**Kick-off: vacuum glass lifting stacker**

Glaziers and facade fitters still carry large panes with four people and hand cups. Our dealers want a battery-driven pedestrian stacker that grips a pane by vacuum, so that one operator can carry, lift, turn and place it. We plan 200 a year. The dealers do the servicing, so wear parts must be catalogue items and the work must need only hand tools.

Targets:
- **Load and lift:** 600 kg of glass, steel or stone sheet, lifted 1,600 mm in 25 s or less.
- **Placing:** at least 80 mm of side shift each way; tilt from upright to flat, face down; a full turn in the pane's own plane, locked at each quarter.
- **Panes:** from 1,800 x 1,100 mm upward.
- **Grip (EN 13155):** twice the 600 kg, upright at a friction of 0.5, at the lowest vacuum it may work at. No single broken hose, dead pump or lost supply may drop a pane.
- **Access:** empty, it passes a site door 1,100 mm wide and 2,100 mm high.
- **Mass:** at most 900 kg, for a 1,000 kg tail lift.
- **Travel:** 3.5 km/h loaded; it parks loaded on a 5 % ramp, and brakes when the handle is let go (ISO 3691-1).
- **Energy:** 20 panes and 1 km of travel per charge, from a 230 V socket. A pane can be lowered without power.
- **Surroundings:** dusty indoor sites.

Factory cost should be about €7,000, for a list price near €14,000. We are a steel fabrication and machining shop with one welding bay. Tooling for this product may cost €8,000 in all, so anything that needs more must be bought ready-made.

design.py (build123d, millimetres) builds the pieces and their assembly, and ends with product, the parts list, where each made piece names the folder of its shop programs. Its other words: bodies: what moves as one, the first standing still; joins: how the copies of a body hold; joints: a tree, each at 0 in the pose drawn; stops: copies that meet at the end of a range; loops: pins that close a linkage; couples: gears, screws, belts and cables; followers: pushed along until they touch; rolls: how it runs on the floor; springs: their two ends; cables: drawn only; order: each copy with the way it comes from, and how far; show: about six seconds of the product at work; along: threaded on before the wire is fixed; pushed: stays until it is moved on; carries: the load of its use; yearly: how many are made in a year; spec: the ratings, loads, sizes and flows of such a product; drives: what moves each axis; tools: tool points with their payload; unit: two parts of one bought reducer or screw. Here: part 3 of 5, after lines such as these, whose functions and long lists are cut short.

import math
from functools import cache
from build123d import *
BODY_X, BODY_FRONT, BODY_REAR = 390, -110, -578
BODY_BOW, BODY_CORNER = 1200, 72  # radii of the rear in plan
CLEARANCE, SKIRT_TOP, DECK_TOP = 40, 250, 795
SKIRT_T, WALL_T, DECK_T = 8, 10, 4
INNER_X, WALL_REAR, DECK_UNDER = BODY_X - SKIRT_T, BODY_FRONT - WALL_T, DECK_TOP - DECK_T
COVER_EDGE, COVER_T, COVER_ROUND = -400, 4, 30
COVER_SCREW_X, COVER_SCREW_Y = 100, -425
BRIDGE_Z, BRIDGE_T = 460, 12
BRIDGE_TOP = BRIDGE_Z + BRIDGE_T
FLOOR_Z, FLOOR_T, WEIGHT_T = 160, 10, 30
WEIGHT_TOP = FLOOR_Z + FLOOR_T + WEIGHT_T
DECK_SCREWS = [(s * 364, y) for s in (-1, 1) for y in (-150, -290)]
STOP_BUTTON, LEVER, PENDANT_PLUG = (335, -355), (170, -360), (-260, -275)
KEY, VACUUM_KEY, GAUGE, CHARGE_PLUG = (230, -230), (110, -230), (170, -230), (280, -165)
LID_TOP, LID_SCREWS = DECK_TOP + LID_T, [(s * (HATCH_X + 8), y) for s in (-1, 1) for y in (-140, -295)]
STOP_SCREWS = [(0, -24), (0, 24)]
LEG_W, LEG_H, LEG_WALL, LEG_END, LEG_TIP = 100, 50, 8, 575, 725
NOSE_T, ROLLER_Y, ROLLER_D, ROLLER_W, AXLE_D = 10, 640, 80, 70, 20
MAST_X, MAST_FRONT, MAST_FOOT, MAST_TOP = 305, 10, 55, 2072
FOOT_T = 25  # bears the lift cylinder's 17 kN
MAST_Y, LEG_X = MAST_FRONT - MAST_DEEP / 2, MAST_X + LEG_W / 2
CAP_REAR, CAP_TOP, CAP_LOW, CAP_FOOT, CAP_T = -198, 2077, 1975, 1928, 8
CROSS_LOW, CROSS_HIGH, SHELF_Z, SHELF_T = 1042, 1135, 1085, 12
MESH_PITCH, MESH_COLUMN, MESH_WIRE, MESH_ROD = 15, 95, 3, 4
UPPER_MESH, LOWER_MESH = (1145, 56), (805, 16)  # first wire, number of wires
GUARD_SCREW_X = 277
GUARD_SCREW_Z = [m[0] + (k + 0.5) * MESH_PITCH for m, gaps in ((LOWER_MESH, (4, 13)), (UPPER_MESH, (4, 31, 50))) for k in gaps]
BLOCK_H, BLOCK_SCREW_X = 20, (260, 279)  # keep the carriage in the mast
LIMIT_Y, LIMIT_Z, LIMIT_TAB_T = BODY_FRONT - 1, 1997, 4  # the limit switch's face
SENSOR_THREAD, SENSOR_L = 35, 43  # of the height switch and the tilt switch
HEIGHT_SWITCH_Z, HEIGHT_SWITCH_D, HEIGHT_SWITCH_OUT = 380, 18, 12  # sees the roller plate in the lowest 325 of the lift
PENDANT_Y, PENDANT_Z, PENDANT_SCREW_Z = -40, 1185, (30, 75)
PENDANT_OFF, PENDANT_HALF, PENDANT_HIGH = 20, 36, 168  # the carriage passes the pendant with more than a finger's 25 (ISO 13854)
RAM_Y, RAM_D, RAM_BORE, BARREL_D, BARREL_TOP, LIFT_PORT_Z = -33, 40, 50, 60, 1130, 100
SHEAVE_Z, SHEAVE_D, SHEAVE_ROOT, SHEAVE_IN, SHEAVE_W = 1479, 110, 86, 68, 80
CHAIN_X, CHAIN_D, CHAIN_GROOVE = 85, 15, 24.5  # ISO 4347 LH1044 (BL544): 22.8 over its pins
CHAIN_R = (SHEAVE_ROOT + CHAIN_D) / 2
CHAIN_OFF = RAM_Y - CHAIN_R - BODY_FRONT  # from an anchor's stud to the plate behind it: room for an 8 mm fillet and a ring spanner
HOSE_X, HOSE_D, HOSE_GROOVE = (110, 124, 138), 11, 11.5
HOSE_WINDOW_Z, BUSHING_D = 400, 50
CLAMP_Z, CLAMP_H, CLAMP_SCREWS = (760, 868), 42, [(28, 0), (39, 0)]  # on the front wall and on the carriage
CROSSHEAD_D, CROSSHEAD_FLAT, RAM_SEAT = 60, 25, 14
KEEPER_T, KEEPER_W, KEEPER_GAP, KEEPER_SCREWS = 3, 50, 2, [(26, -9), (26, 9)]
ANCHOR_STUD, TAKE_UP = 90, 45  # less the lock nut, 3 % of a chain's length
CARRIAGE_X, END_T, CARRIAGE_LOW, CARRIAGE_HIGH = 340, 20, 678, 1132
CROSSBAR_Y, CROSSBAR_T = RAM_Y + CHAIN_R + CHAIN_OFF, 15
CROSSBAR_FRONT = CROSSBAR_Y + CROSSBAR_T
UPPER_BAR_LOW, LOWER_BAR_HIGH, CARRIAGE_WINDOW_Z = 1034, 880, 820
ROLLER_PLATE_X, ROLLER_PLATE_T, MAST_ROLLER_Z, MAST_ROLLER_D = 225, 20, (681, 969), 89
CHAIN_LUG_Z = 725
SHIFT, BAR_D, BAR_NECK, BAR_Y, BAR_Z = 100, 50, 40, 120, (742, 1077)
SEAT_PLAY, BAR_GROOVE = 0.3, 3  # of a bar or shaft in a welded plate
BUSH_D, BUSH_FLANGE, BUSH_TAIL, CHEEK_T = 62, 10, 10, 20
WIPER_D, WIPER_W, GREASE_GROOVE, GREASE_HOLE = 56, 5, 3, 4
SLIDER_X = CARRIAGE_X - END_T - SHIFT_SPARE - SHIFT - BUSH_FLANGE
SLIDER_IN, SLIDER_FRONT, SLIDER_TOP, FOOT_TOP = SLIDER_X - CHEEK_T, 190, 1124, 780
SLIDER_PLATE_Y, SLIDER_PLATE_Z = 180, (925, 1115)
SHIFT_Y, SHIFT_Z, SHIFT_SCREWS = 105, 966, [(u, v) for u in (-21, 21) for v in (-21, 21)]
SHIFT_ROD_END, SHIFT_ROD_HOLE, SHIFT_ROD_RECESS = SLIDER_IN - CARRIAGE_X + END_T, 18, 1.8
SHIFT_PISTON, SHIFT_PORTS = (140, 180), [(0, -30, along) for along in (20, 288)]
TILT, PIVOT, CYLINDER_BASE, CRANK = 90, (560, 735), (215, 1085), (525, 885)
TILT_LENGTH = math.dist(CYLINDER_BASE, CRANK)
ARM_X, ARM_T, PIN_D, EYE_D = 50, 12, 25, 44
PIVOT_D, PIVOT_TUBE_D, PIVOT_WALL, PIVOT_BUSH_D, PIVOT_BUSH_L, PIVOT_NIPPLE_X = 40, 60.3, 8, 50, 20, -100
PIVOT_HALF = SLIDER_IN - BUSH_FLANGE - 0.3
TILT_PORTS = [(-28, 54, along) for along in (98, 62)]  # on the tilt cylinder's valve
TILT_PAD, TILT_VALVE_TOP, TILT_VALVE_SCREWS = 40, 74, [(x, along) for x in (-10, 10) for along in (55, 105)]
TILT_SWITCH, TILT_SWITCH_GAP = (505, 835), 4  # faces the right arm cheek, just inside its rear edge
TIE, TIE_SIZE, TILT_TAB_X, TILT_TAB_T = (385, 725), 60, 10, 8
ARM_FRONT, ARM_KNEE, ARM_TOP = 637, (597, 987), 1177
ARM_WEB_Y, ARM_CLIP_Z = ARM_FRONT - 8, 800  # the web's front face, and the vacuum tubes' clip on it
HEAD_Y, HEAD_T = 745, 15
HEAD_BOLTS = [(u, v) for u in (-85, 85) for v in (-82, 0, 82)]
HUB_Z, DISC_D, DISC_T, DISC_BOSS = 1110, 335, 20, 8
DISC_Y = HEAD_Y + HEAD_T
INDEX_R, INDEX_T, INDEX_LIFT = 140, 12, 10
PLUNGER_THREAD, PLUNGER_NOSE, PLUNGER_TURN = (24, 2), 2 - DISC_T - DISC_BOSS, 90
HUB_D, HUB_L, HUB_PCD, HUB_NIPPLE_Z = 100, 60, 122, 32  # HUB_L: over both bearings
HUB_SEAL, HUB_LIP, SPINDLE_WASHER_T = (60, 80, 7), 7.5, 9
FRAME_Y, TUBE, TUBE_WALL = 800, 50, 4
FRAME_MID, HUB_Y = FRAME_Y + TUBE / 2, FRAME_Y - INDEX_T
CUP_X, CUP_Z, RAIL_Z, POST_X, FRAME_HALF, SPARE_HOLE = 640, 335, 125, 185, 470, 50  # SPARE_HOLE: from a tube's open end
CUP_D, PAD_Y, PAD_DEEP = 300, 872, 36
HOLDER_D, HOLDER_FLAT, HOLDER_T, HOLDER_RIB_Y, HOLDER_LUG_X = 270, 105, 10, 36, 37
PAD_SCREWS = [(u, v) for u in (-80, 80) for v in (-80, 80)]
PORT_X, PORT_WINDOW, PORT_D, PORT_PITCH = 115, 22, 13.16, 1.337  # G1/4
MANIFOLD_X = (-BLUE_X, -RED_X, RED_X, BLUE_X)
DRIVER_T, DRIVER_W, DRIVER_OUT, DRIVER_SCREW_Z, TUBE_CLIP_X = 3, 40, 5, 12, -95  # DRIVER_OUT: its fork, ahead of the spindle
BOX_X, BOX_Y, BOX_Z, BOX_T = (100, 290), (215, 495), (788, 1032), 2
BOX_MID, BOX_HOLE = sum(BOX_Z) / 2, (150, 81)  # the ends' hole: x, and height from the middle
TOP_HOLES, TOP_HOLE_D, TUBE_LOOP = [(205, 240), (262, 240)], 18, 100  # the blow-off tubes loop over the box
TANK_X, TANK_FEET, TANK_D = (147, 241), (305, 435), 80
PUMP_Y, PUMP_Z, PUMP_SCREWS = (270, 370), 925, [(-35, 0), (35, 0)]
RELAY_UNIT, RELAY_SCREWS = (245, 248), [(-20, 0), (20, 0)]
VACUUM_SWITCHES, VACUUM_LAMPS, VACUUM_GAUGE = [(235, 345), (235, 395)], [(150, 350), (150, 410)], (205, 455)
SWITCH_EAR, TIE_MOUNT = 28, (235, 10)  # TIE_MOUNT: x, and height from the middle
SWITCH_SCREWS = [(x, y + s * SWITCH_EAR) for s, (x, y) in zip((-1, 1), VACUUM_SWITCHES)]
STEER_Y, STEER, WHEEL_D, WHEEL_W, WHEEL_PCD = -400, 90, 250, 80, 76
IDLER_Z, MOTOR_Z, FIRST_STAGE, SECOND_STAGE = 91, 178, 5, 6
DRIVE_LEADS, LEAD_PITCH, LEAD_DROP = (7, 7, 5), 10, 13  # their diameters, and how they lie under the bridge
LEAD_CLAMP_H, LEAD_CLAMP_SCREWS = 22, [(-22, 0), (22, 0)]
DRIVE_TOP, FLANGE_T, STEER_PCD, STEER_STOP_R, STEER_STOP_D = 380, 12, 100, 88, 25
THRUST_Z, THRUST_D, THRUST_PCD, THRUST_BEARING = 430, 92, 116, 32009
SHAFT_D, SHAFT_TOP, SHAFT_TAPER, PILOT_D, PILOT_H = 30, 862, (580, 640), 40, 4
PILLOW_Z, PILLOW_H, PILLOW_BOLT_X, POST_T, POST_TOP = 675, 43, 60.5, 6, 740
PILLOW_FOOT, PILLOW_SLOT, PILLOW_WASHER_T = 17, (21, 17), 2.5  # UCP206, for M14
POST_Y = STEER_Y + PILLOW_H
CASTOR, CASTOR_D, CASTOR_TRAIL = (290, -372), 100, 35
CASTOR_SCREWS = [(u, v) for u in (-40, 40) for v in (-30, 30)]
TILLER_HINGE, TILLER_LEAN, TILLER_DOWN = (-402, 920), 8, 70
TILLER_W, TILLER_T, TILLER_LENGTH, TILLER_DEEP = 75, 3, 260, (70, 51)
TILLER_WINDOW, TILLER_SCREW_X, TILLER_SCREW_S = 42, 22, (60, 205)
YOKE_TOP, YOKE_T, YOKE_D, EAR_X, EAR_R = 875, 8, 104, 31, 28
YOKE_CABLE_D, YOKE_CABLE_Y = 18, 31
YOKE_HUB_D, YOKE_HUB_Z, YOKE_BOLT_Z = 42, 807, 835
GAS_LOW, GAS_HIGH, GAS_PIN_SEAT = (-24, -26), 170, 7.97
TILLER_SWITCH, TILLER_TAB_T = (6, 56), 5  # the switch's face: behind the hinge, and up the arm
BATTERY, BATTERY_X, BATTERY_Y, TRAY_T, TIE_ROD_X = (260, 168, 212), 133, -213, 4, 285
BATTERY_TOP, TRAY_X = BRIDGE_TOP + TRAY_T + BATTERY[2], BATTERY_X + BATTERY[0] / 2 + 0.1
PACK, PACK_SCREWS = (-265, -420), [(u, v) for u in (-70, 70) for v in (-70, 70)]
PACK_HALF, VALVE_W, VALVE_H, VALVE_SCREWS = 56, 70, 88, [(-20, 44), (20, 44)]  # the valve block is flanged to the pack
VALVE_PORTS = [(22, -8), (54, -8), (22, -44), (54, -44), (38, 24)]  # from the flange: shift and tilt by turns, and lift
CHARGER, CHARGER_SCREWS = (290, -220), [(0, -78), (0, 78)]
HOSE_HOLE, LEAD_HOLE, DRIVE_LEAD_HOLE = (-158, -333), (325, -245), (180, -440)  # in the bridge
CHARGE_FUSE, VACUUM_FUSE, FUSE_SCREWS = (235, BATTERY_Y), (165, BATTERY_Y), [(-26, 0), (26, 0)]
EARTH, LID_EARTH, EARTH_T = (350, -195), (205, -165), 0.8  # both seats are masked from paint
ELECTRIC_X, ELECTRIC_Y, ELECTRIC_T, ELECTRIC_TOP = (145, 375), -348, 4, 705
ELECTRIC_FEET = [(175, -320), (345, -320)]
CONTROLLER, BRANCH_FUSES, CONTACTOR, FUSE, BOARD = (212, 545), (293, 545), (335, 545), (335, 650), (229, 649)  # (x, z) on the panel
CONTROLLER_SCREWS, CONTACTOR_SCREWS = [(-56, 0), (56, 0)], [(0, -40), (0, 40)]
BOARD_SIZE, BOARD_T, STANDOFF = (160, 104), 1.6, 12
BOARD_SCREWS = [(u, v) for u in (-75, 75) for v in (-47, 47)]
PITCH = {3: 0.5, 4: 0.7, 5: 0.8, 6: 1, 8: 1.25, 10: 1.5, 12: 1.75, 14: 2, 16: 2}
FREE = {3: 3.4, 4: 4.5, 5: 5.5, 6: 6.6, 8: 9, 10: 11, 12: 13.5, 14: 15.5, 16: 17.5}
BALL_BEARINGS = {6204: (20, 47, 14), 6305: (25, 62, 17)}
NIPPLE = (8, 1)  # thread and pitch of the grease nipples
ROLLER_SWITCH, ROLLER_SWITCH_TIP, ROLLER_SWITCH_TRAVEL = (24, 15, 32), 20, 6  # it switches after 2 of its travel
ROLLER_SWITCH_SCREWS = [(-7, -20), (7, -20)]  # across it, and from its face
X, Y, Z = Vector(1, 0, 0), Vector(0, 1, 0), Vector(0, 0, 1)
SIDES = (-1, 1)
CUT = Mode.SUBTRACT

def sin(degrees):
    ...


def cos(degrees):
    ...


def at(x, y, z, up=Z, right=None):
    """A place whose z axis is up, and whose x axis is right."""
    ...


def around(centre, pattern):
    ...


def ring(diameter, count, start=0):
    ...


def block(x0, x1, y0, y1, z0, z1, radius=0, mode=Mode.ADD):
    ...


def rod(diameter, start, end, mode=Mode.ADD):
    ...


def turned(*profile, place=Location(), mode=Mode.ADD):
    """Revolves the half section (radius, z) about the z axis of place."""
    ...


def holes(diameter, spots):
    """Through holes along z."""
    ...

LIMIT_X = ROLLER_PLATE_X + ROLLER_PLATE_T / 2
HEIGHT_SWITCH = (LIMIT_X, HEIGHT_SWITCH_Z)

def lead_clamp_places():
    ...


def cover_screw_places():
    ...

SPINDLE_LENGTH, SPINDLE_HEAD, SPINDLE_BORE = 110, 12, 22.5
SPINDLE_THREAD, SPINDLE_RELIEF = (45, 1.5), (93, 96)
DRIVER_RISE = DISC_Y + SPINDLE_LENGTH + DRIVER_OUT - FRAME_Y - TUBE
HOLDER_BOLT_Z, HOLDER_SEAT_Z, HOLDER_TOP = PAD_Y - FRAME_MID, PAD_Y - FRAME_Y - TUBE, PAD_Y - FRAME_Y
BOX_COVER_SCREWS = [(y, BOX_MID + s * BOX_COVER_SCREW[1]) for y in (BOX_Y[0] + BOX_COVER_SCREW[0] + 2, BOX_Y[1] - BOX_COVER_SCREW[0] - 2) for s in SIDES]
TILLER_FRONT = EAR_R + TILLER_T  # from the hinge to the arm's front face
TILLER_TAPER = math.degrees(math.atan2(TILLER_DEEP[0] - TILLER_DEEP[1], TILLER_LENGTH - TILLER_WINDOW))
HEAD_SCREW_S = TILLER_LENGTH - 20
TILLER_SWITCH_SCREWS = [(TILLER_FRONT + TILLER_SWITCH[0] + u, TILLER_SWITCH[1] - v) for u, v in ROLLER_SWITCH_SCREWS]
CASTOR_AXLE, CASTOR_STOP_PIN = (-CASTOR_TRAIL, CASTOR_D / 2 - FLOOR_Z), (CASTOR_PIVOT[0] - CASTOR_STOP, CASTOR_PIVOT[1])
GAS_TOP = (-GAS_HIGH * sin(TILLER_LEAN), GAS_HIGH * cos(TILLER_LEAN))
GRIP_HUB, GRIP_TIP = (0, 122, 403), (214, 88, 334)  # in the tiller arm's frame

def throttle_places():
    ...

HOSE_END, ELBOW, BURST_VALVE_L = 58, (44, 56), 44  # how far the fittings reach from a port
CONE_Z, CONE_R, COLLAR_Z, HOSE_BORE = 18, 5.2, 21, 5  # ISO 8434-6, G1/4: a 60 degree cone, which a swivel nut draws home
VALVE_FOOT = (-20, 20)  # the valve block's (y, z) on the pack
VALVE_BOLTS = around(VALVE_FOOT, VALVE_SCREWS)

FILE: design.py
def make_hose_clamp():
    """Holds the lines that run over a sheave; its two halves and their liner are drawn as one."""
    with BuildPart() as part:
        block(-24, 45, -10, 10, 0, CLAMP_H, 2)
        block(-20, 20, -10, 10, CHAIN_OFF - 6.3, CHAIN_OFF + 5.9, mode=CUT)
        holes(FREE[5], CLAMP_SCREWS)
    return part.part


def make_lead_clamp():
    """Holds the drive's three leads; its two halves are drawn as one."""
    with BuildPart() as part:
        block(-29, 29, -10, 10, 0, LEAD_CLAMP_H, 2)
        holes(FREE[5], LEAD_CLAMP_SCREWS)
        for k, lead in enumerate(DRIVE_LEADS, -1):
            rod(lead + 0.2, (k * LEAD_PITCH, -10, LEAD_DROP), (k * LEAD_PITCH, 10, LEAD_DROP), CUT)
    return part.part


def make_roller_switch():
    """Position switch with its face on z = 0, and two threads in the side that it lies on."""
    wide, thick, long = ROLLER_SWITCH
    with BuildPart() as part:
        block(-wide / 2, wide / 2, -thick / 2, thick / 2, -long, 0, 1)
        rod(12, (0, 0, 0), (0, 0, 3))
        rod(8.1, (0, 0, -4), (0, 0, 3), CUT)
        block(-5.05, 5.05, -5.05, 5.05, -7 - ROLLER_SWITCH_TRAVEL, -4, mode=CUT)
        for x, z in ROLLER_SWITCH_SCREWS:
            rod(4, (x, thick / 2, z), (x, thick / 2 - 9, z), CUT)
    return part.part


def make_switch_plunger():
    """Its roller is drawn as one with it, and its spring and contacts are left out."""
    axle = ROLLER_SWITCH_TIP - 5
    with BuildPart() as part:
        block(-5, 5, -5, 5, -7, -4)
        rod(8, (0, 0, -4), (0, 0, axle + 2))
        rod(10, (0, -2, axle), (0, 2, axle))
    return part.part


def make_height_switch():
    """From its face, back along z."""
    with BuildPart() as part:
        turned((0, 0), (HEIGHT_SWITCH_D / 2, 0), (HEIGHT_SWITCH_D / 2, SENSOR_THREAD), (6, SENSOR_THREAD), (6, SENSOR_L), (0, SENSOR_L))
    return part.part


def make_tie_mount():
    with BuildPart() as part:
        block(-8, 8, -5, 5, 0, 10, 2)
        rod(4, (0, 0, 0), (0, 0, 8), CUT)
    return part.part


def make_guard(wires):
    """Welded mesh: seven upright rods against the mast, and the wires across them."""
    half, high, z = 3 * MESH_COLUMN + 7, (wires - 1) * MESH_PITCH, MESH_ROD + MESH_WIRE / 2 - 0.8
    with BuildPart() as part:
        rods = [Solid.make_box(MESH_ROD, high + 8, MESH_ROD, Plane((k * MESH_COLUMN - MESH_ROD / 2, -4, 0))) for k in range(-3, 4)]
        across = [Solid.make_cylinder(MESH_WIRE / 2, 2 * half, Plane((-half, k * MESH_PITCH, z), x_dir=Z, z_dir=X)) for k in range(wires)]
        add(rods[0].fuse(*rods[1:], *across))
    return part.part


# ---------------------------------------------------------------- where each copy stands


def on(places, spots, z=0, up=Z):
    """Places on the faces of others."""
    return [place * at(u, v, z, up) for place in places for u, v in spots]


def both(x, y, z):
    """A place on each side of the machine, looking outward."""
    return [at(s * x, y, z, X * s) for s in SIDES]


def side_plates(outer, thickness, y=0, z=0):
    return [at(x, y, z, X) for x in (-outer, outer - thickness)]


def flat(spots, z, up=Z):
    return [at(x, y, z, up) for x, y in spots]


def toward(start, end):
    return at(0, *start, Vector(0, end[0] - start[0], end[1] - start[1]).normalized(), -X)


def keeper(angle):
    radius, inward = BODY_BOW - COVER_T - 0.4, Vector(-sin(angle), cos(angle), 0)
    return at(radius * sin(angle), BODY_REAR + BODY_BOW - radius * cos(angle), SKIRT_TOP, inward, Z.cross(inward))


MIDDLE = [(0, 0)]
STEERING = (0, STEER_Y)
DRIVE = at(*STEERING, WHEEL_D / 2, X)
MOTOR = DRIVE * Pos(0, MOTOR_Z)
TILLER = at(0, TILLER_HINGE[0] + TILLER_FRONT * cos(TILLER_LEAN), TILLER_HINGE[1] + TILLER_FRONT * sin(TILLER_LEAN), Vector(0, -sin(TILLER_LEAN), cos(TILLER_LEAN)), -X)
TILLER_BACK = TILLER * at(0, TILLER_DEEP[0], TILLER_WINDOW, Vector(0, cos(TILLER_TAPER), sin(TILLER_TAPER)), -X)
TILLER_SPOTS = [(s * TILLER_SCREW_X, along - TILLER_WINDOW) for s in SIDES for along in TILLER_SCREW_S]
GAS_PINS = around(TILLER_HINGE, [GAS_TOP, GAS_LOW])
GAS_SPRING, TILT_CYLINDER = toward(*GAS_PINS), toward(CYLINDER_BASE, CRANK)
SHIFT_CYLINDER = at(-SLIDER_IN, SHIFT_Y, SHIFT_Z, X)
DISC, HUB, PLUNGER = at(0, DISC_Y, HUB_Z, Y), at(0, HUB_Y, HUB_Z, Y), at(INDEX_R, DISC_Y, HUB_Z, -Y)
CUPS = [at(column * CUP_X, PAD_Y, HUB_Z + row * CUP_Z, -Y, X * port) for column, row, port in ((-1, 1, 1), (-1, -1, 1), (0, 1, 1), (0, -1, -1), (1, 1, -1), (1, -1, -1))]
CASTORS = flat([(s * CASTOR[0], CASTOR[1]) for s in SIDES], FLOOR_Z)
LOAD_ROLLERS = [at(s * LEG_X, ROLLER_Y, ROLLER_D / 2, X) for s in SIDES]
ROLLER_BEARINGS = [p * at(0, 0, s * (ROLLER_W / 2 - BALL_BEARINGS[6204][2]), Z * s) for p in LOAD_ROLLERS for s in SIDES]
SHEAVES = both(SHEAVE_IN, RAM_Y, SHEAVE_Z)
SHEAVE_BEARINGS = [p * at(0, 0, z, Z * s) for p in SHEAVES for s, z in ((-1, BALL_BEARINGS[6305][2]), (1, SHEAVE_W - BALL_BEARINGS[6305][2]))]
MAST_ROLLERS = [p for z in MAST_ROLLER_Z for p in both(ROLLER_PLATE_X + ROLLER_PLATE_T, MAST_Y, z)]
HUB_BEARINGS = [HUB, HUB * at(0, 0, HUB_L, -Z)]
BUSHES = [p for z in BAR_Z for p in both(SLIDER_X, BAR_Y, z)]
KEEPERS = [at(0, RAM_Y, SHEAVE_Z, Y * -s, X * s) for s in SIDES]
VALVES = at(PACK[0] + PACK_HALF, PACK[1] + VALVE_FOOT[0], BRIDGE_TOP + VALVE_FOOT[1])
BURST_VALVE = at(0, RAM_Y - BARREL_D / 2, LIFT_PORT_Z, -Y)
HOSE_ENDS = [*on([VALVES], VALVE_PORTS, VALVE_H), *on([BURST_VALVE], MIDDLE, BURST_VALVE_L)]
ELBOWS = [*(TILT_CYLINDER * at(*port, -X, Vector(0, CYLINDER_BASE[0] - CRANK[0], CYLINDER_BASE[1] - CRANK[1]).normalized()) for port in TILT_PORTS),
          *(SHIFT_CYLINDER * at(*port, -Y, heading) for port, heading in zip(SHIFT_PORTS, (X, -Z)))]
TIE_MOUNTS = [at(TIE_MOUNT[0], y - s * BOX_T, BOX_MID + s * TIE_MOUNT[1], Y * -s) for s, y in zip(SIDES, BOX_Y)]
VACUUM_SWITCH_PLACES = [at(x, y, BOX_Z[1], Z, X * s) for s, (x, y) in zip(SIDES, VACUUM_SWITCHES)]
ANCHORS = [at(s * CHAIN_X, y, z) for y, z in ((RAM_Y - CHAIN_R, SHELF_Z), (RAM_Y + CHAIN_R, CHAIN_LUG_Z)) for s in SIDES]
GUARD_CLAMPS = [at(s * GUARD_SCREW_X, BODY_FRONT - MESH_ROD - MESH_WIRE + 0.8, z, -Y) for z in GUARD_SCREW_Z for s in SIDES]
END_WASHERS = [*on(SHEAVES, MIDDLE, SHEAVE_W + 0.2), *(at(ARM_X + 0.2, *spot, X) for spot in (CYLINDER_BASE, CRANK))]
PANEL = {spot: at(spot[0], ELECTRIC_Y, spot[1], -Y) for spot in (CONTROLLER, BRANCH_FUSES, CONTACTOR, FUSE, BOARD)}
PUMPS = [at(BOX_X[0] + BOX_T, y, PUMP_Z, X) for y in PUMP_Y]
TANKS = flat([(x, sum(TANK_FEET) / 2) for x in TANK_X], BOX_Z[0] + BOX_T)
MANIFOLDS = flat([(x, FRAME_MID) for x in MANIFOLD_X], HUB_Z - RAIL_Z + TUBE / 2)
BOX_CONTROLS = [*VACUUM_SWITCHES, *VACUUM_LAMPS, VACUUM_GAUGE]
PENDANT = at(-MAST_X - PENDANT_OFF - 25.5, PENDANT_Y, PENDANT_Z)
PENDANT_SPACERS = [at(-MAST_X, PENDANT_Y, PENDANT_Z + z, -X) for z in PENDANT_SCREW_Z]
LIMIT = at(LIMIT_X, LIMIT_Y, LIMIT_Z, Y, -X)
DEAD_MAN = TILLER * at(TILLER_T + (ROLLER_SWITCH[1] - TILLER_W) / 2, TILLER_FRONT + TILLER_SWITCH[0], TILLER_SWITCH[1], -Z, -Y)
TILT_SENSOR = at(ARM_X - ARM_T - TILT_SWITCH_GAP, *TILT_SWITCH, -X)

TUBE_CLIP = at(TUBE_CLIP_X, FRAME_Y + TUBE + DRIVER_RISE + DRIVER_T, HUB_Z, Y)
ARM_CLIP = at(0, ARM_WEB_Y, ARM_CLIP_Z, Y, Z)
PILLOW_WASHERS = [at(s * PILLOW_BOLT_X, POST_Y - PILLOW_FOOT, PILLOW_Z, -Y) for s in SIDES]
MAST_CLAMPS, CARRIAGE_CLAMPS = ([at(s * HOSE_X[1], y, z, up, X * s) for s in SIDES] for y, z, up in zip((BODY_FRONT, CROSSBAR_Y), CLAMP_Z, (Y, -Y)))
EARTHS = [at(*EARTH, BRIDGE_TOP, Z, Y), at(*LID_EARTH, DECK_TOP, -Z)]
STOP_POST_X = math.sqrt(STEER_STOP_R**2 - STEER_STOP_D**2)

PLACES = {
    # chassis
    "Front wall": [at(0, BODY_FRONT, 0, -Y)],
    "Skirt": [at(0, 0, CLEARANCE)],
    "Side panel": side_plates(BODY_X, SKIRT_T),
    "Leg lug": side_plates(BODY_X + 12, 12, BODY_FRONT, CLEARANCE),
    "Floor plate": [at(0, 0, FLOOR_Z + FLOOR_T, -Z, -X), at(0, 0, FLOOR_Z)],
    "Counterweight": [at(0, 0, WEIGHT_TOP, -Z, -X), at(0, 0, WEIGHT_TOP - WEIGHT_T)],
    "Bridge": [at(0, 0, BRIDGE_Z)],
    "Steering post": [at(0, POST_Y, BRIDGE_TOP)],
    "Steering stop": flat([(s * STOP_POST_X, STEER_Y - STEER_STOP_D) for s in SIDES], DRIVE_TOP + 3),
    "Battery tray": [at(0, BATTERY_Y, BRIDGE_TOP, X)],
    "Tray end": side_plates(TRAY_X + TRAY_T, TRAY_T, BATTERY_Y, BRIDGE_TOP),
    "Deck tab": [at(x, y, DECK_UNDER - 8, Z, X * math.copysign(1, x)) for x, y in DECK_SCREWS],
    "Cover bracket": side_plates(COVER_SCREW_X + 6, 12, POST_Y, POST_TOP),
    "Cover keeper": [keeper(s * 8) for s in SIDES],
    "Deck": [at(0, 0, DECK_UNDER)],
    "Deck screw": flat(DECK_SCREWS, DECK_TOP),
    "Battery lid": [at(0, 0, DECK_TOP)],
    "Lid screw": flat(LID_SCREWS, LID_TOP),
    "Cover": [Location()],
    "Cover washer": cover_screw_places(),
    "Cover screw": on(cover_screw_places(), MIDDLE, 1.6),
    # mast and legs
    "Left upright": [at(-MAST_X, MAST_Y, MAST_FOOT, Z, -Y)],
    "Right upright": [at(MAST_X, MAST_Y, MAST_FOOT, Z, Y)],
    "Mast foot": [at(0, 0, MAST_FOOT - FOOT_T)],
    "Mast cap": [at(0, CAP_REAR, CAP_FOOT)],
    "Cross member": [at(0, BODY_FRONT, 0, -Y)],
    "Anchor shelf": [at(0, 0, SHELF_Z)],
    "Switch tab": [at(0, 0, LIMIT_Z + ROLLER_SWITCH[1] / 2)],
    "Limit switch": [LIMIT],
    "Limit plunger": [LIMIT * Rot(0, 0, 90)],
    "Limit screw": flat(around((LIMIT_X, LIMIT_Y), ROLLER_SWITCH_SCREWS), LIMIT_Z + ROLLER_SWITCH[1] / 2 + LIMIT_TAB_T),
    "Height switch": [at(HEIGHT_SWITCH[0], BODY_FRONT + HEIGHT_SWITCH_OUT, HEIGHT_SWITCH_Z, -Y)],
    "Height switch nut": [at(HEIGHT_SWITCH[0], WALL_REAR, HEIGHT_SWITCH_Z, -Y)],
    "Stop block": [at(0, 0, MAST_TOP, -Z, -X), at(0, 0, MAST_TOP - BLOCK_H)],
    "Stop block screw": [at(s * x, MAST_FRONT, MAST_TOP - BLOCK_H / 2, Y) for s in SIDES for x in BLOCK_SCREW_X],
    "Lower guard": [at(0, BODY_FRONT, LOWER_MESH[0], -Y)],
    "Upper guard": [at(0, BODY_FRONT, UPPER_MESH[0], -Y)],
    "Guard washer": GUARD_CLAMPS,
    "Guard screw": on(GUARD_CLAMPS, MIDDLE, 1.6),
    "Leg": [at(s * LEG_X, BODY_FRONT, CLEARANCE + LEG_H / 2, Y) for s in SIDES],
    "Nose plate": [p * Pos(0, 0, z) for p in LOAD_ROLLERS for z in (-LEG_W / 2, LEG_W / 2 - NOSE_T)],
    "Toe": flat([(s * LEG_X, LEG_TIP - 38) for s in SIDES], ROLLER_D / 2 + 10),
    "Load roller": LOAD_ROLLERS,
    "Roller outer ring": ROLLER_BEARINGS,
    "Roller inner ring": ROLLER_BEARINGS,
    "Roller spacer": on(ROLLER_BEARINGS, MIDDLE, BALL_BEARINGS[6204][2] + 0.1),
    "Roller axle": [at(s * (LEG_X - LEG_W / 2), ROLLER_Y, ROLLER_D / 2, X * s) for s in SIDES],
    "Axle screw": flat([(s * LEG_X + t * (LEG_W - NOSE_T) / 2, ROLLER_Y) for s in SIDES for t in SIDES], (ROLLER_D - AXLE_D) / 2 - 12, -Z),
    "Castor plate": CASTORS,
    "Castor fork": CASTORS,
    "Castor arm": CASTORS,
    "Castor spring": CASTORS,
    "Castor wheel": [p * at(0, *CASTOR_AXLE, X) for p in CASTORS],
    "Castor screw": on(CASTORS, CASTOR_SCREWS, -5, -Z),
    # steering, drive and tiller
    "Thrust housing": [at(*STEERING, THRUST_Z)],
    "Thrust cup": [at(*STEERING, THRUST_Z)],
    "Thrust cone": [at(*STEERING, THRUST_Z)],
    "Lower steering seal": [at(*STEERING, THRUST_Z - 2, -Z)],
    "Upper steering seal": [at(*STEERING, BRIDGE_Z)],
    "Thrust housing screw": flat(around(STEERING, ring(THRUST_PCD, 4)), BRIDGE_TOP),
    "Pillow block": [at(*STEERING, PILLOW_Z)],
    "Pillow ring": [at(*STEERING, PILLOW_Z)],
    "Pillow set screw": [at(0, STEER_Y - SHAFT_D / 2 - 9.98, PILLOW_Z + 20, -Y)],
    "Pillow washer": PILLOW_WASHERS,
    "Pillow bolt": on(PILLOW_WASHERS, MIDDLE, PILLOW_WASHER_T),
    "Pillow nut": [at(s * PILLOW_BOLT_X, POST_Y + POST_T, PILLOW_Z, Y) for s in SIDES],
    "Steering shaft": [at(*STEERING, DRIVE_TOP)],
    "Steering flange": [at(*STEERING, DRIVE_TOP)],
    "Drive screw": flat(around(STEERING, ring(STEER_PCD, 4, 45)), DRIVE_TOP + FLANGE_T),
    "Gear case": [DRIVE],
    "Output shaft": [DRIVE],
    "Idler shaft": [DRIVE * Pos(0, IDLER_Z)],
    "Drive rotor": [MOTOR],
    "Drive motor": [MOTOR],
    "Drive brake": [MOTOR],
    "Drive wheel": [DRIVE],
    "Wheel screw": on([DRIVE], ring(WHEEL_PCD, 5), 14, -Z),
    "Lead clamp": lead_clamp_places(),
    "Lead clamp screw": on(lead_clamp_places(), LEAD_CLAMP_SCREWS, LEAD_CLAMP_H),
    "Yoke hub": [at(*STEERING, YOKE_HUB_Z)],
    "Yoke plate": [at(*STEERING, YOKE_TOP - YOKE_T)],
    "Yoke bushing": [at(0, STEER_Y + YOKE_CABLE_Y, YOKE_TOP)],
    "Yoke ear": side_plates(EAR_X, YOKE_T, *TILLER_HINGE),
    "Yoke bolt": [at(-YOKE_HUB_D / 2, STEER_Y, YOKE_BOLT_Z, -X)],
    "Yoke nut": [at(YOKE_HUB_D / 2, STEER_Y, YOKE_BOLT_Z, X)],
    "Tiller boot": [at(*STEERING, DECK_TOP + 1)],
    "Tiller arm": [TILLER],
    "Tiller doubler": [TILLER * at(0, 0, 0, -Y)],
    "Tiller switch": [DEAD_MAN],
    "Tiller plunger": [DEAD_MAN],
    "Tiller switch screw": [TILLER * at(-TILLER_W / 2, y, along, -X) for y, along in TILLER_SWITCH_SCREWS],
    "Tiller tab": [TILLER_BACK * at(u, v, -TILLER_TAB_T, Z, X * math.copysign(1, u)) for u, v in TILLER_SPOTS],
    "Tiller cover": [TILLER_BACK],
    "Tiller cover screw": on([TILLER_BACK], TILLER_SPOTS, 2),
    "Tiller pin": [at(-TILLER_W / 2, *TILLER_HINGE, -X)],
    "Tiller washer": both(EAR_X + 0.25, *TILLER_HINGE),
    "Tiller clip": [at(TILLER_W / 2 + 0.5, *TILLER_HINGE, X)],
    "Gas spring barrel": [GAS_SPRING],
    "Gas spring rod": [GAS_SPRING],
    "Upper gas pin": [at(-TILLER_W / 2, *GAS_PINS[0], X)],
    "Lower gas pin": [at(-30, *GAS_PINS[1], X)],
    "Tiller head": [TILLER],
    "Tiller head screw": [TILLER * p for p in both(TILLER_W / 2, TILLER_FRONT, HEAD_SCREW_S)],
    "Belly button": [TILLER * Pos(GRIP_HUB)],
    "Throttle": [TILLER * p for p in throttle_places()],
    # power and controls
    "Battery": flat([(s * BATTERY_X, BATTERY_Y) for s in SIDES], BRIDGE_TOP + TRAY_T),
    "Battery pad": [at(0, BATTERY_Y, BRIDGE_TOP + TRAY_T)],
    "Charge fuse": [at(*CHARGE_FUSE, BATTERY_TOP + 8)],
    "Vacuum fuse": [at(*VACUUM_FUSE, BATTERY_TOP + 8)],
    "Charge fuse screw": flat([*around(CHARGE_FUSE, FUSE_SCREWS), *around(VACUUM_FUSE, FUSE_SCREWS)], BATTERY_TOP + 12),
    "Earth washer": EARTHS,
    "Earth lug": on(EARTHS, MIDDLE, EARTH_T),
    "Earth screw": on(EARTHS[:1], MIDDLE, 2 * EARTH_T),
    "Earth stud": [at(*LID_EARTH, LID_TOP)],
    "Earth nut": on(EARTHS[1:], MIDDLE, 2 * EARTH_T),
    "Battery strap": [at(0, BATTERY_Y, BATTERY_TOP)],
    "Tie rod": flat([(s * TIE_ROD_X, BATTERY_Y) for s in SIDES], BRIDGE_Z + 250),
    "Strap nut": flat([(s * TIE_ROD_X, BATTERY_Y) for s in SIDES], BATTERY_TOP + 8),
    "Power pack": [at(*PACK, BRIDGE_TOP)],
    "Valve block": [VALVES],
    "Valve block screw": [VALVES * at(VALVE_W, y, z, X) for y, z in VALVE_SCREWS],
    "Hose adaptor": [*HOSE_ENDS, *ELBOWS],
    "Hose end": HOSE_ENDS,
    "Hose end nut": HOSE_ENDS,
    "Hydraulics screw": flat(around(PACK, PACK_SCREWS), BRIDGE_TOP + 10),
    "Charger": [at(*CHARGER, WEIGHT_TOP)],
    "Charger screw": flat(around(CHARGER, CHARGER_SCREWS), WEIGHT_TOP + 4),
    "Electric panel": [at(0, ELECTRIC_Y, BRIDGE_TOP, X)],
    "Panel foot screw": flat(ELECTRIC_FEET, BRIDGE_TOP + ELECTRIC_T),
    "Traction controller": [PANEL[CONTROLLER]],
    "Pump contactor": [PANEL[CONTACTOR]],
    "Main fuse": [PANEL[FUSE]],
    "Branch fuses": [PANEL[BRANCH_FUSES]],
    "Panel screw": [*on([PANEL[CONTROLLER]], CONTROLLER_SCREWS, 4), *on([PANEL[CONTACTOR], PANEL[FUSE], PANEL[BRANCH_FUSES]], CONTACTOR_SCREWS, 4)],
    "Standoff": on([PANEL[BOARD]], BOARD_SCREWS, -ELECTRIC_T),
    "Relay board": on([PANEL[BOARD]], MIDDLE, STANDOFF - ELECTRIC_T),
    "Board screw": on([PANEL[BOARD]], BOARD_SCREWS, STANDOFF - ELECTRIC_T + BOARD_T),
    "Stop switch": [at(*STOP_BUTTON, DECK_UNDER)],
    "Stop switch screw": flat(around(STOP_BUTTON, STOP_SCREWS), DECK_TOP),
    "Stop knob": [at(*STOP_BUTTON, DECK_TOP + 4)],
    "Lift lever": [at(*LEVER, DECK_TOP)],
    "Pendant plug": [at(*PENDANT_PLUG, LID_TOP)],
    "Key switch": [at(*KEY, LID_TOP)],
    "Vacuum key": [at(*VACUUM_KEY, LID_TOP)],
    "Charge gauge": [at(*GAUGE, LID_TOP)],
    "Charge socket": [at(*CHARGE_PLUG, LID_TOP)],
    "Deck nut": [at(*LEVER, DECK_UNDER, -Z)],
    "Lid nut": flat([PENDANT_PLUG, KEY, VACUUM_KEY, GAUGE, CHARGE_PLUG], DECK_TOP, -Z),
    "Pendant spacer": PENDANT_SPACERS,
    "Pendant holder": [at(-MAST_X - PENDANT_OFF - 25, PENDANT_Y, PENDANT_Z - 2, -Y)],
    "Pendant screw": on(PENDANT_SPACERS, MIDDLE, PENDANT_OFF + 2),
    "Pendant": [PENDANT],
    "Pendant display": [PENDANT],
    "Pendant stop": [PENDANT],
    # lift
    "Lift barrel": [at(0, RAM_Y, MAST_FOOT)],
    "Lift ram": [at(0, RAM_Y, SHEAVE_Z - RAM_SEAT)],
    "Barrel bolt": [at(0, RAM_Y, MAST_FOOT - FOOT_T + 0.05, -Z)],
    "Burst valve": [BURST_VALVE],
    "Crosshead": [at(0, RAM_Y, SHEAVE_Z, X)],
    "Crosshead screw": [at(0, RAM_Y, SHEAVE_Z + RAM_SEAT)],
    "Sheave": SHEAVES,
    "Sheave outer ring": SHEAVE_BEARINGS,
    "Sheave inner ring": SHEAVE_BEARINGS,
    "End washer": END_WASHERS,
    "End bolt": on(END_WASHERS, MIDDLE, 2.5),
    "Chain keeper": KEEPERS,
    "Keeper screw": [p * at(u, CROSSHEAD_FLAT + KEEPER_T, v, Y) for p in KEEPERS for u, v in KEEPER_SCREWS],
    "Chain anchor": [*on(ANCHORS[:2], MIDDLE, SHELF_T), *on(ANCHORS[2:], MIDDLE, SHELF_T + TAKE_UP)],
    "Anchor lock nut": on(ANCHORS[2:], MIDDLE, SHELF_T),
    "Anchor nut": on(ANCHORS, MIDDLE, 0, -Z),
    "Bridge bushing": flat([HOSE_HOLE, LEAD_HOLE, DRIVE_LEAD_HOLE], BRIDGE_Z, -Z),
    "Wall bushing": [at(s * HOSE_X[1], BODY_FRONT, HOSE_WINDOW_Z, Y) for s in SIDES],
    "Mast hose clamp": MAST_CLAMPS,
    "Mast clamp screw": on(MAST_CLAMPS, CLAMP_SCREWS, CLAMP_H),
    # carriage
    "Carriage bushing": [at(s * HOSE_X[1], CROSSBAR_FRONT, CARRIAGE_WINDOW_Z, Y) for s in SIDES],
    "Carriage hose clamp": CARRIAGE_CLAMPS,
    "Carriage clamp screw": on(CARRIAGE_CLAMPS, CLAMP_SCREWS, CLAMP_H),
    "Upper crossbar": [at(0, CROSSBAR_FRONT, 0, -Y)],
    "Lower crossbar": [at(0, CROSSBAR_FRONT, 0, -Y)],
    "End plate": side_plates(CARRIAGE_X, END_T)[:1],
    "Right end plate": side_plates(CARRIAGE_X, END_T)[1:],
    "Roller plate": side_plates(ROLLER_PLATE_X + ROLLER_PLATE_T, ROLLER_PLATE_T),
    "Chain lug": ANCHORS[2:],
    "Mast roller stub": MAST_ROLLERS,
    "Mast roller": MAST_ROLLERS,
    "Stub washer": on(MAST_ROLLERS, MIDDLE, -ROLLER_PLATE_T, -Z),
    "Stub bolt": on(MAST_ROLLERS, MIDDLE, -ROLLER_PLATE_T - 5, -Z),
    "Shift bar": [at(0, BAR_Y, z, X) for z in BAR_Z],
    "Bar screw": [at(CARRIAGE_X - END_T / 2, BAR_Y, z + t * (BAR_D / 2 - BAR_GROOVE + 16), Z * t) for t, z in zip(SIDES, BAR_Z)],
    "Shift rod": [SHIFT_CYLINDER],
    "Shift rod washer": [at(-CARRIAGE_X - 0.1, SHIFT_Y, SHIFT_Z, -X)],
    "Shift rod screw": [SHIFT_CYLINDER * at(0, 0, SHIFT_ROD_END + SHIFT_ROD_RECESS - 25, -Z)],
    # slider
    "Slider cheek": side_plates(SLIDER_X, CHEEK_T),
    "Slider foot": side_plates(SLIDER_X, CHEEK_T),
    "Slider plate": [at(0, SLIDER_PLATE_Y, 0, -Y)],
    "Slider tie": [at(-SLIDER_IN, *TIE, X)],
    "Tilt switch tab": [at(TILT_TAB_X, 0, 0, X)],
    "Tilt switch": [TILT_SENSOR],
    "Tilt switch nut": [at(TILT_TAB_X, *TILT_SWITCH, -X)],
    "Cylinder lug": side_plates(ARM_X, ARM_T, *CYLINDER_BASE),
    "Box bearer": flat([(0, y) for y in TANK_FEET], FOOT_TOP),
    "Bush": BUSHES,
    "Wiper": [p * at(0, 0, z - s * (WIPER_W + 0.5), Z * s) for p in BUSHES for s, z in zip(SIDES, (-CHEEK_T - BUSH_TAIL, BUSH_FLANGE))],
    "Pivot shaft": [at(0, *PIVOT, X)],
    "Pivot set screw": flat([(s * (SLIDER_X - CHEEK_T / 2), PIVOT[0]) for s in SIDES], PIVOT[1] + PIVOT_D / 2 - BAR_GROOVE + 25),
    "Grease nipple": [*(at(s * (SLIDER_X - CHEEK_T / 2), BAR_Y, z, Z * t) for t, z in zip(SIDES, (CARRIAGE_LOW, SLIDER_TOP)) for s in SIDES),
                      *(TILT_CYLINDER * at(0, EYE_D / 2, z, Y) for z in (0, TILT_LENGTH)), at(PIVOT_NIPPLE_X, PIVOT[0], PIVOT[1] + PIVOT_TUBE_D / 2), HUB * at(0, -HUB_D / 2, HUB_NIPPLE_Z, -Y)],
    "Shift barrel": [SHIFT_CYLINDER],
    "Shift barrel screw": on([SHIFT_CYLINDER], SHIFT_SCREWS, -CHEEK_T, -Z),
    "Tilt barrel": [TILT_CYLINDER],
    "Tilt rod": [TILT_CYLINDER],
    "Tilt valve": [TILT_CYLINDER],
    "Tilt valve screw": [TILT_CYLINDER * at(x, TILT_VALVE_TOP - 6, z, Y) for x, z in TILT_VALVE_SCREWS],
    "Hose elbow": ELBOWS,
    "Elbow nut": ELBOWS,
    "Cylinder pin": [at(-ARM_X, *spot, -X) for spot in (CYLINDER_BASE, CRANK)],
    # vacuum box
    "Vacuum box": [at(BOX_X[0], 0, BOX_MID, Y, Z)],
    "Box end": [at(BOX_X[0], y, BOX_MID, Z * -s) for s, y in zip(SIDES, BOX_Y)],
    "Clinch nut": [*on([at(BOX_X[1], 0, 0, X)], BOX_COVER_SCREWS, -BOX_T, -Z), *flat(SWITCH_SCREWS, BOX_Z[1] - BOX_T, -Z)],
    "Box cover": [at(BOX_X[1], 0, 0, X)],
    "Box cover screw": on([at(BOX_X[1], 0, 0, X)], BOX_COVER_SCREWS, BOX_T),
    "Grommet": [at(BOX_HOLE[0], y, BOX_MID + s * BOX_HOLE[1], Y * -s) for s, y in zip(SIDES, BOX_Y)],
    "Top grommet": flat(TOP_HOLES, BOX_Z[1] - BOX_T),
    "Vacuum tank": TANKS,
    "Tank screw": flat([(x, y) for x in TANK_X for y in TANK_FEET], FOOT_TOP, -Z),
    "Vacuum valve": on(TANKS, [(0, 70)], TANK_D + 10),
    "Vacuum pump": PUMPS,
    "Vacuum relays": [at(*RELAY_UNIT, BOX_Z[0] + BOX_T)],
    "Box screw": [*on(PUMPS, PUMP_SCREWS, -BOX_T, -Z), *flat(around(RELAY_UNIT, RELAY_SCREWS), BOX_Z[0], -Z)],
    "Tie mount": TIE_MOUNTS,
    "Tie mount screw": on(TIE_MOUNTS, MIDDLE, -BOX_T, -Z),
    "Vacuum switch": VACUUM_SWITCH_PLACES,
    "Switch screw": flat(SWITCH_SCREWS, BOX_Z[1] + 2),
    "Alarm lamp": flat(VACUUM_LAMPS, BOX_Z[1]),
    "Vacuum gauge": [at(*VACUUM_GAUGE, BOX_Z[1])],
    "Box nut": flat(BOX_CONTROLS, BOX_Z[1] - BOX_T, -Z),
    # tilt arm
    "Pivot tube": [at(0, *PIVOT, X)],
    "Pivot bush": both(PIVOT_HALF, *PIVOT),
    "Arm cheek": side_plates(ARM_X, ARM_T),
    "Arm web": [at(0, ARM_WEB_Y, FOOT_TOP, -Y)],
    "Arm clip screw": on([ARM_CLIP], MIDDLE, 9),
    "Arm rib": [at(0, ARM_KNEE[0] - 35, ARM_KNEE[1] - 16), at(0, HEAD_Y - 82, HUB_Z - 55)],
    "Head plate": [at(0, DISC_Y, HUB_Z, -Y)],
    "Head bolt": on([DISC], HEAD_BOLTS, -HEAD_T, -Z),
    "Rotation plate": [DISC],
    "Spindle": [DISC],
    "Union body": [DISC],
    "Union rotor": [DISC],
    "Union nut": on([DISC], MIDDLE, -SPINDLE_HEAD, -Z),
    "Hub cone": HUB_BEARINGS,
    "Spindle washer": on([HUB], MIDDLE, HUB_L),
    "Spindle nut": on([HUB], MIDDLE, HUB_L + SPINDLE_WASHER_T),
    "Plunger body": [PLUNGER],
    "Plunger pin": [PLUNGER],
    # cup frame
    "Hub": [HUB],
    "Hub cup": HUB_BEARINGS,
    "Hub seal": on(HUB_BEARINGS, MIDDLE, HUB_SEAL[2] - HUB_LIP, -Z),
    "Hub screw": on([HUB], ring(HUB_PCD, 6), INDEX_T + 12),
    "Index disc": [HUB],
    "Index bush": on([HUB], ring(2 * INDEX_R, 4)),
    "Upper rail": [at(TUBE / 2 - CUP_X, FRAME_MID, HUB_Z + RAIL_Z, X)],
    "Lower rail": [at(TUBE / 2 - CUP_X, FRAME_MID, HUB_Z - RAIL_Z, X)],
    "Frame upright": flat([(s * CUP_X, FRAME_MID) for s in SIDES], HUB_Z - FRAME_HALF),
    "Frame stub": [at(0, FRAME_MID, HUB_Z + s * (RAIL_Z + TUBE / 2), Z * s) for s in SIDES],
    "Frame post": flat([(s * POST_X, FRAME_MID) for s in SIDES], HUB_Z - RAIL_Z + TUBE / 2),
    "Union driver": [at(0, FRAME_Y + TUBE, HUB_Z)],
    "Driver screw": [at(-POST_X, FRAME_Y + TUBE + DRIVER_T, HUB_Z + s * DRIVER_SCREW_Z, Y) for s in SIDES],
    "Tube clip": [TUBE_CLIP, ARM_CLIP],
    "Tube clip screw": on([TUBE_CLIP], MIDDLE, 9),
    "Cup holder": CUPS,
    "Cup pad": CUPS,
    "Pad screw": on(CUPS, PAD_SCREWS, HOLDER_T),
    "Cup valve": on(CUPS, [(PORT_X, 0)]),
    "Cup bolt": [p * at(-HOLDER_LUG_X, 0, HOLDER_BOLT_Z, -X) for p in CUPS],
    "Cup nut": [p * at(HOLDER_LUG_X, 0, HOLDER_BOLT_Z, X) for p in CUPS],
    "Manifold": MANIFOLDS,
    "Manifold screw": on(MANIFOLDS, MIDDLE, 22),
}


def placed(name, piece):
    return [place * piece for place in PLACES[name]]


# ---------------------------------------------------------------- materials and bought units

S235, S355, C45 = "mild steel S235", "structural steel S355", "steel C45"
YELLOW, BLACK, ZINC, DARK, BLACK_PLASTIC = "#f2cc22 paint", "#2a2a2e paint", "zinc steel", "blackened steel", "#202022 plastic"
DRIVE_UNIT = "horizontal drive unit: motor 24 V 500 W, two-stage gearbox 30:1, spring brake 6 N m"
TILLER_UNIT = "tiller head 24 V with throttles, horn and belly button"
PENDANT_UNIT = "control pendant 24 V: eight buttons, enable and unlock buttons, a latching emergency stop with two break contacts, and a display of both vacuum levels"
CASTOR_UNIT = "sprung swivel castor 100 x 36, polyurethane, 160 high, 12 travel, 90 N spring, 300 kg on its stop"
ROLLER_UNIT = "combined mast roller bearing 89 x 34 with adjustable side roller, on a screw-on stub"
PLUNGER_UNIT = "cam-action index plunger M24x2 with rest position, pin 16"
UNION_UNIT = "two-passage rotary union for vacuum, 6 mm tubes, bulkhead M22x1.5, with driving flats"
LIFT_UNIT = "hydraulic cylinder, single-acting, 50 bore, 40 rod, 810 stroke"
SHIFT_UNIT = "hydraulic cylinder, double-acting, 40 bore, 22 rod, 200 stroke"
TILT_UNIT = "hydraulic cylinder, double-acting, 63 bore, 28 rod, 220 stroke, with bronze-bushed eyes, and a pad and pipe for a load-holding valve"
LIMIT_UNIT = "roller-plunger position switch 24 V 2 A, positive-break contact, cross roller, 6 travel"
DEAD_MAN_UNIT = "roller-plunger position switch 24 V 2 A, make contact, 6 travel"
HOSE_END_UNIT = "crimped hose end DN5, straight, with G1/4 swivel nut and 60 degree cone"
ELBOW_UNIT = "crimped hose end DN5, 90 degrees, with G1/4 swivel nut and 60 degree cone"


def thread(size, start, end, pitch=None, male=False):
    return {"male": male, "d": size, "pitch": pitch or PITCH[size], "from": start, "to": end}


def tapped_in(size, spots, z0, z1):
    return [thread(size, (u, v, z0), (u, v, z1)) for u, v in spots]


def made(folder, material, finish, threads=None):
    return {"folder": folder, "material": material, "finish": finish} | ({"threads": threads} if threads else {})


def unit(name, finish, grams=None, material="steel", threads=None):
    return {"bought": name, "finish": finish, "material": material} | ({"grams": grams} if grams else {}) | ({"threads": threads} if threads else {})


NECK, PORT = [thread(22, (0, 0, 0), (0, 0, -24), 1.5, True)], [thread(PORT_D, (0, 0, 0), (0, 0, -8), PORT_PITCH, True)]
SWIVEL = [thread(PORT_D, (0, 0, 10), (0, 0, COLLAR_Z), PORT_PITCH)]
ROLLER_SWITCH_THREADS = [thread(4, (x, ROLLER_SWITCH[1] / 2, z), (x, ROLLER_SWITCH[1] / 2 - 9, z)) for x, z in ROLLER_SWITCH_SCREWS]
SENSOR = unit("inductive switch M18x1 24 V 0.2 A, normally open, flush, 8 mm range", "nickel", 50, "brass", threads=[thread(HEIGHT_SWITCH_D, (0, 0, 0), (0, 0, SENSOR_THREAD), 1, True)])
SENSOR_NUT = unit("thin nut M18x1", "nickel", material="brass", threads=[thread(HEIGHT_SWITCH_D, (0, 0, 0), (0, 0, 4), 1)])


def ports(*mouths):
    """G1/4 ports, each as its mouth and the way into it."""
    return [thread(PORT_D, mouth, tuple(Vector(mouth) + way * 12), PORT_PITCH) for mouth, way in mouths]


def nipple_thread(start, end):
    return thread(NIPPLE[0], start, end, NIPPLE[1])


PIECES = {
    "Front wall": made("front_wall", S235, BLACK, [thread(HEIGHT_SWITCH_D, (*HEIGHT_SWITCH, 0), (*HEIGHT_SWITCH, WALL_T), 1)]),
    "Skirt": made("skirt", S235, BLACK),
    "Side panel": made("side_panel", S235, BLACK),
    "Leg lug": made("leg_lug", S235, BLACK),

    "Floor plate": made("floor_plate", S235, BLACK),
    "Counterweight": made("counterweight", S235, BLACK),
    "Bridge": made("bridge", S235, BLACK, tapped_in(8, [(s * TIE_ROD_X, BATTERY_Y) for s in SIDES], 0, BRIDGE_T)),
    "Steering post": made("steering_post", S235, BLACK),
    "Steering stop": made("steering_stop", S355, BLACK),
    "Battery tray": made("battery_tray", S235, BLACK),
    "Tray end": made("tray_end", S235, BLACK),
    "Deck tab": made("deck_tab", S235, BLACK),
    "Cover bracket": made("cover_bracket", S235, BLACK),
    "Cover keeper": made("cover_keeper", S235, BLACK),
    "Deck": made("deck", S235, BLACK),
    "Battery lid": made("battery_lid", S235, BLACK),
    "Cover": made("cover", "ABS", "#f8d348 plastic"),
    "Left upright": made("left_upright", S355, YELLOW),
    "Right upright": made("right_upright", S355, YELLOW),
    "Mast foot": made("mast_foot", S355, YELLOW),
    "Mast cap": made("mast_cap", S235, YELLOW),
    "Cross member": made("cross_member", S235, YELLOW),
    "Anchor shelf": made("anchor_shelf", S355, YELLOW),
    "Switch tab": made("switch_tab", S235, YELLOW),
    "Stop block": made("stop_block", S235, YELLOW),
    "Leg": made("leg", S355, YELLOW),
    "Nose plate": made("nose_plate", S355, YELLOW),
    "Toe": made("toe", S235, YELLOW),
    "Roller spacer": made("roller_spacer", S355, ZINC),
    "Roller axle": made("roller_axle", C45, ZINC),
    "Thrust housing": made("thrust_housing", S355, ZINC),
    "Steering shaft": made("steering_shaft", S355, ZINC),
    "Steering flange": made("steering_flange", S355, ZINC),
    "Yoke hub": made("yoke_hub", S355, BLACK),
    "Yoke plate": made("yoke_plate", S235, BLACK),
    "Yoke ear": made("yoke_ear", S235, BLACK),
    "Tiller arm": made("tiller_arm", S235, BLACK),
    "Tiller doubler": made("tiller_doubler", S235, BLACK),
    "Tiller tab": made("tiller_tab", S235, BLACK),
    "Tiller cover": made("tiller_cover", S235, BLACK),
    "Tiller pin": made("tiller_pin", C45, ZINC),
    "Battery strap": made("battery_strap", S235, BLACK),
    "Electric panel": made("electric_panel", S235, ZINC),
    "Relay board": made("relay_board", "FR4", "green"),
    "Pendant holder": made("pendant_holder", S235, YELLOW),
    "Crosshead": made("crosshead", C45, DARK),
    "Sheave": made("sheave", C45, DARK),
    "Chain keeper": made("chain_keeper", S235, BLACK),
    "Upper crossbar": made("upper_crossbar", S355, BLACK),
    "Lower crossbar": made("lower_crossbar", S355, BLACK),
    "End plate": made("end_plate", S355, BLACK),
    "Right end plate": made("right_end_plate", S355, BLACK),
    "Roller plate": made("roller_plate", S355, BLACK),
    "Chain lug": made("chain_lug", S355, BLACK),
    "Shift bar": made("shift_bar", "hardened shaft steel", "chrome"),
    "Slider cheek": made("slider_cheek", S355, BLACK, [nipple_thread((BAR_Y, edge, CHEEK_T / 2), (BAR_Y, z + s * BUSH_D / 2, CHEEK_T / 2)) for s, z, edge in zip(SIDES, BAR_Z, (CARRIAGE_LOW, SLIDER_TOP))]),
    "Slider foot": made("slider_foot", S355, BLACK),
    "Slider plate": made("slider_plate", S355, BLACK),
    "Slider tie": made("slider_tie", S355, BLACK),
    "Tilt switch tab": made("tilt_switch_tab", S235, BLACK, [thread(HEIGHT_SWITCH_D, (*TILT_SWITCH, 0), (*TILT_SWITCH, TILT_TAB_T), 1)]),
    "Cylinder lug": made("cylinder_lug", S355, BLACK),
    "Box bearer": made("box_bearer", S235, BLACK),
    "Bush": made("bush", "phosphor bronze", "bronze"),
    "Pivot bush": made("pivot_bush", "phosphor bronze", "bronze"),
    "Cylinder pin": made("cylinder_pin", C45, ZINC),
    "Vacuum box": made("vacuum_box", "steel DC01", BLACK),
    "Box end": made("box_end", "steel DC01", BLACK),
    "Box cover": made("box_cover", "steel DC01", BLACK),
    "Pivot tube": made("pivot_tube", S355, BLACK, [nipple_thread((0, PIVOT_TUBE_D / 2, PIVOT_NIPPLE_X), (0, PIVOT_TUBE_D / 2 - PIVOT_WALL, PIVOT_NIPPLE_X))]),
    "Pivot shaft": made("pivot_shaft", "hardened shaft steel", "chrome"),
    "Arm cheek": made("arm_cheek", S355, BLACK),
    "Arm web": made("arm_web", S355, BLACK),
    "Arm rib": made("arm_rib", S355, BLACK),
    "Head plate": made("head_plate", S355, BLACK),
    "Rotation plate": made("rotation_plate", S355, ZINC, [thread(PLUNGER_THREAD[0], (INDEX_R, 0, 0), (INDEX_R, 0, DISC_T), PLUNGER_THREAD[1])]),
    "Spindle": made("spindle", C45, ZINC, [thread(SPINDLE_THREAD[0], (0, 0, SPINDLE_LENGTH), (0, 0, SPINDLE_RELIEF[1]), SPINDLE_THREAD[1], True)]),
    "Spindle washer": made("spindle_washer", C45, ZINC),
    "Hub": made("hub", S355, ZINC, [nipple_thread((0, -HUB_D / 2, HUB_NIPPLE_Z), (0, 14 - HUB_D / 2, HUB_NIPPLE_Z))]),
    "Index disc": made("index_disc", S235, BLACK),
    "Upper rail": made("upper_rail", S235, BLACK),
    "Lower rail": made("lower_rail", S235, BLACK),
    "Frame upright": made("frame_upright", S235, BLACK),
    "Frame stub": made("frame_stub", S235, BLACK),
    "Frame post": made("frame_post", S235, BLACK),
    "Union driver": made("union_driver", S235, BLACK),
    "Cup holder": made("cup_holder", "aluminium A356", "aluminium"),
    "Cover washer": unit("large washer ISO 7093 M6", ZINC),
    "Limit switch": unit(LIMIT_UNIT, BLACK_PLASTIC, 35, "PBT-GF30", threads=ROLLER_SWITCH_THREADS),
    "Limit plunger": unit(LIMIT_UNIT, "steel", 10),
    "Height switch": SENSOR,
    "Height switch nut": SENSOR_NUT,
    "Lower guard": unit("welded wire mesh 15 x 95, 584 x 233", "#4a4c50 paint"),
    "Upper guard": unit("welded wire mesh 15 x 95, 584 x 833", "#4a4c50 paint"),
    "Guard washer": unit("large washer ISO 7093 M6", ZINC),
    "Load roller": unit("polyurethane load roller 80 x 70 on a steel hub", "#b9bf9a plastic", 950),
    "Castor plate": unit(CASTOR_UNIT, ZINC, 450),
    "Castor fork": unit(CASTOR_UNIT, ZINC, 450),
    "Castor arm": unit(CASTOR_UNIT, ZINC, 350),
    "Castor spring": unit(CASTOR_UNIT, DARK, 35, "spring steel"),
    "Castor wheel": unit(CASTOR_UNIT, "#303032 plastic", 700),
    "Thrust cup": unit("tapered roller bearing 32009, 45 x 75 x 20", "steel", 120),
    "Thrust cone": unit("tapered roller bearing 32009, 45 x 75 x 20", "steel", 220),
    "Lower steering seal": unit("shaft seal DIN 3760 AS 55 x 75 x 8, NBR", "black rubber", 25, "rubber"),
    "Upper steering seal": unit("shaft seal DIN 3760 AS 42 x 72 x 8, NBR", "black rubber", 30, "rubber"),
    "Pillow block": unit("pillow block bearing UCP206", "#2c5a48 paint", 1000, "cast iron"),
    "Pillow ring": unit("pillow block bearing UCP206", "steel", 310, threads=[thread(6, (0, -15, 20), (0, -25, 20))]),
    "Gear case": unit(DRIVE_UNIT, BLACK, 10500, "cast iron", threads=[thread(10, (u, DRIVE_TOP - WHEEL_D / 2, v), (u, DRIVE_TOP - WHEEL_D / 2 - 22, v)) for u, v in ring(STEER_PCD, 4, 45)]),
    "Output shaft": unit(DRIVE_UNIT, "steel", 4500, threads=tapped_in(10, ring(WHEEL_PCD, 5), 26, 44)),
    "Idler shaft": unit(DRIVE_UNIT, "steel", 2200),
    "Drive rotor": unit(DRIVE_UNIT, "copper", 2400),
    "Drive motor": unit(DRIVE_UNIT, DARK, 4600),
    "Drive brake": unit(DRIVE_UNIT, ZINC, 1400),
    "Drive wheel": unit("polyurethane drive wheel 250 x 80", "#c98a1c plastic", 8000),
    "Lead clamp": unit("three-way cable clamp for leads of 7, 7 and 5 mm", BLACK_PLASTIC, 20, "PP"),
    "Yoke bushing": unit("rubber cable bushing 18", "black rubber", 2, "rubber"),
    "Tiller boot": unit("ribbed boot 104 x 80", "black rubber", 160, "rubber"),
    "Tiller switch": unit(DEAD_MAN_UNIT, BLACK_PLASTIC, 35, "PBT-GF30", threads=ROLLER_SWITCH_THREADS),
    "Tiller plunger": unit(DEAD_MAN_UNIT, "steel", 10),
    "Gas spring barrel": unit("gas spring 400 N, 60 stroke", BLACK, 110),
    "Gas spring rod": unit("gas spring 400 N, 60 stroke", "chrome", 60),
    "Tiller head": unit(TILLER_UNIT, "#303236 plastic", 1700, "PA6-GF30", threads=[thread(6, (s * (TILLER_W / 2 - TILLER_T - 0.2), TILLER_FRONT, HEAD_SCREW_S), (s * 18, TILLER_FRONT, HEAD_SCREW_S)) for s in SIDES]),
    "Belly button": unit(TILLER_UNIT, "#f03c28 plastic", 70, "ABS"),
    "Throttle": unit(TILLER_UNIT, "#cfd3d8 plastic", 45, "ABS"),
    "Battery": unit("sealed lead-acid battery 12 V 70 Ah", "#55585c plastic", 22500, "ABS"),
    "Battery pad": unit("self-adhesive EPDM foam, 8 mm", "black rubber", 30, "foam"),
    "Charge fuse": unit("blade fuse 15 A in its holder", BLACK_PLASTIC, 20, "PA6"),
    "Vacuum fuse": unit("blade fuse 10 A in its holder", BLACK_PLASTIC, 20, "PA6"),
    "Earth washer": unit("serrated lock washer DIN 6798 A M6", ZINC),
    "Earth lug": unit("ring terminal M6, 2.5 mm2", "nickel", 2, "copper"),
    "Power pack": unit("hydraulic power pack 24 V 2000 W, 160 bar, 4.7 l/min, with relief valve and 4 l of oil", DARK, 17500,
                       threads=[thread(8, (PACK_HALF, y, z), (PACK_HALF - 24, y, z)) for y, z in VALVE_BOLTS]),
    "Valve block": unit("flanged solenoid valve block 24 V: lift, lower, shift and tilt, with check valves, flow restrictors, a spring-return push knob on a 56 mm stem for emergency lowering, "
                        "and sealed relief valves of 105 bar on the lift and 115 bar on the shift's bore side",
                        "aluminium", 4800, "aluminium", threads=ports(*(((x, y, VALVE_H), -Z) for x, y in VALVE_PORTS))),
    "Hose adaptor": unit("hydraulic adaptor G1/4 to G1/4 with 60 degree cone", ZINC, 28, threads=[*PORT, thread(PORT_D, (0, 0, CONE_Z), (0, 0, 7), PORT_PITCH, True)]),
    "Hose end": unit(HOSE_END_UNIT, ZINC, 45),
    "Hose end nut": unit(HOSE_END_UNIT, ZINC, 25, threads=SWIVEL),
    "Hose elbow": unit(ELBOW_UNIT, ZINC, 60),
    "Elbow nut": unit(ELBOW_UNIT, ZINC, 25, threads=SWIVEL),
    "Charger": unit("battery charger 230 V to 24 V 10 A, with mains fuse, thermal cut-out and drive-inhibit contact", "aluminium", 1500, "aluminium"),
    "Traction controller": unit("traction controller 24 V 70 A with main relay, brake output, key input and speed input", BLACK_PLASTIC, 350, "ABS"),
    "Pump contactor": unit("contactor 24 V 200 A", BLACK_PLASTIC, 480, "PA6-GF30"),
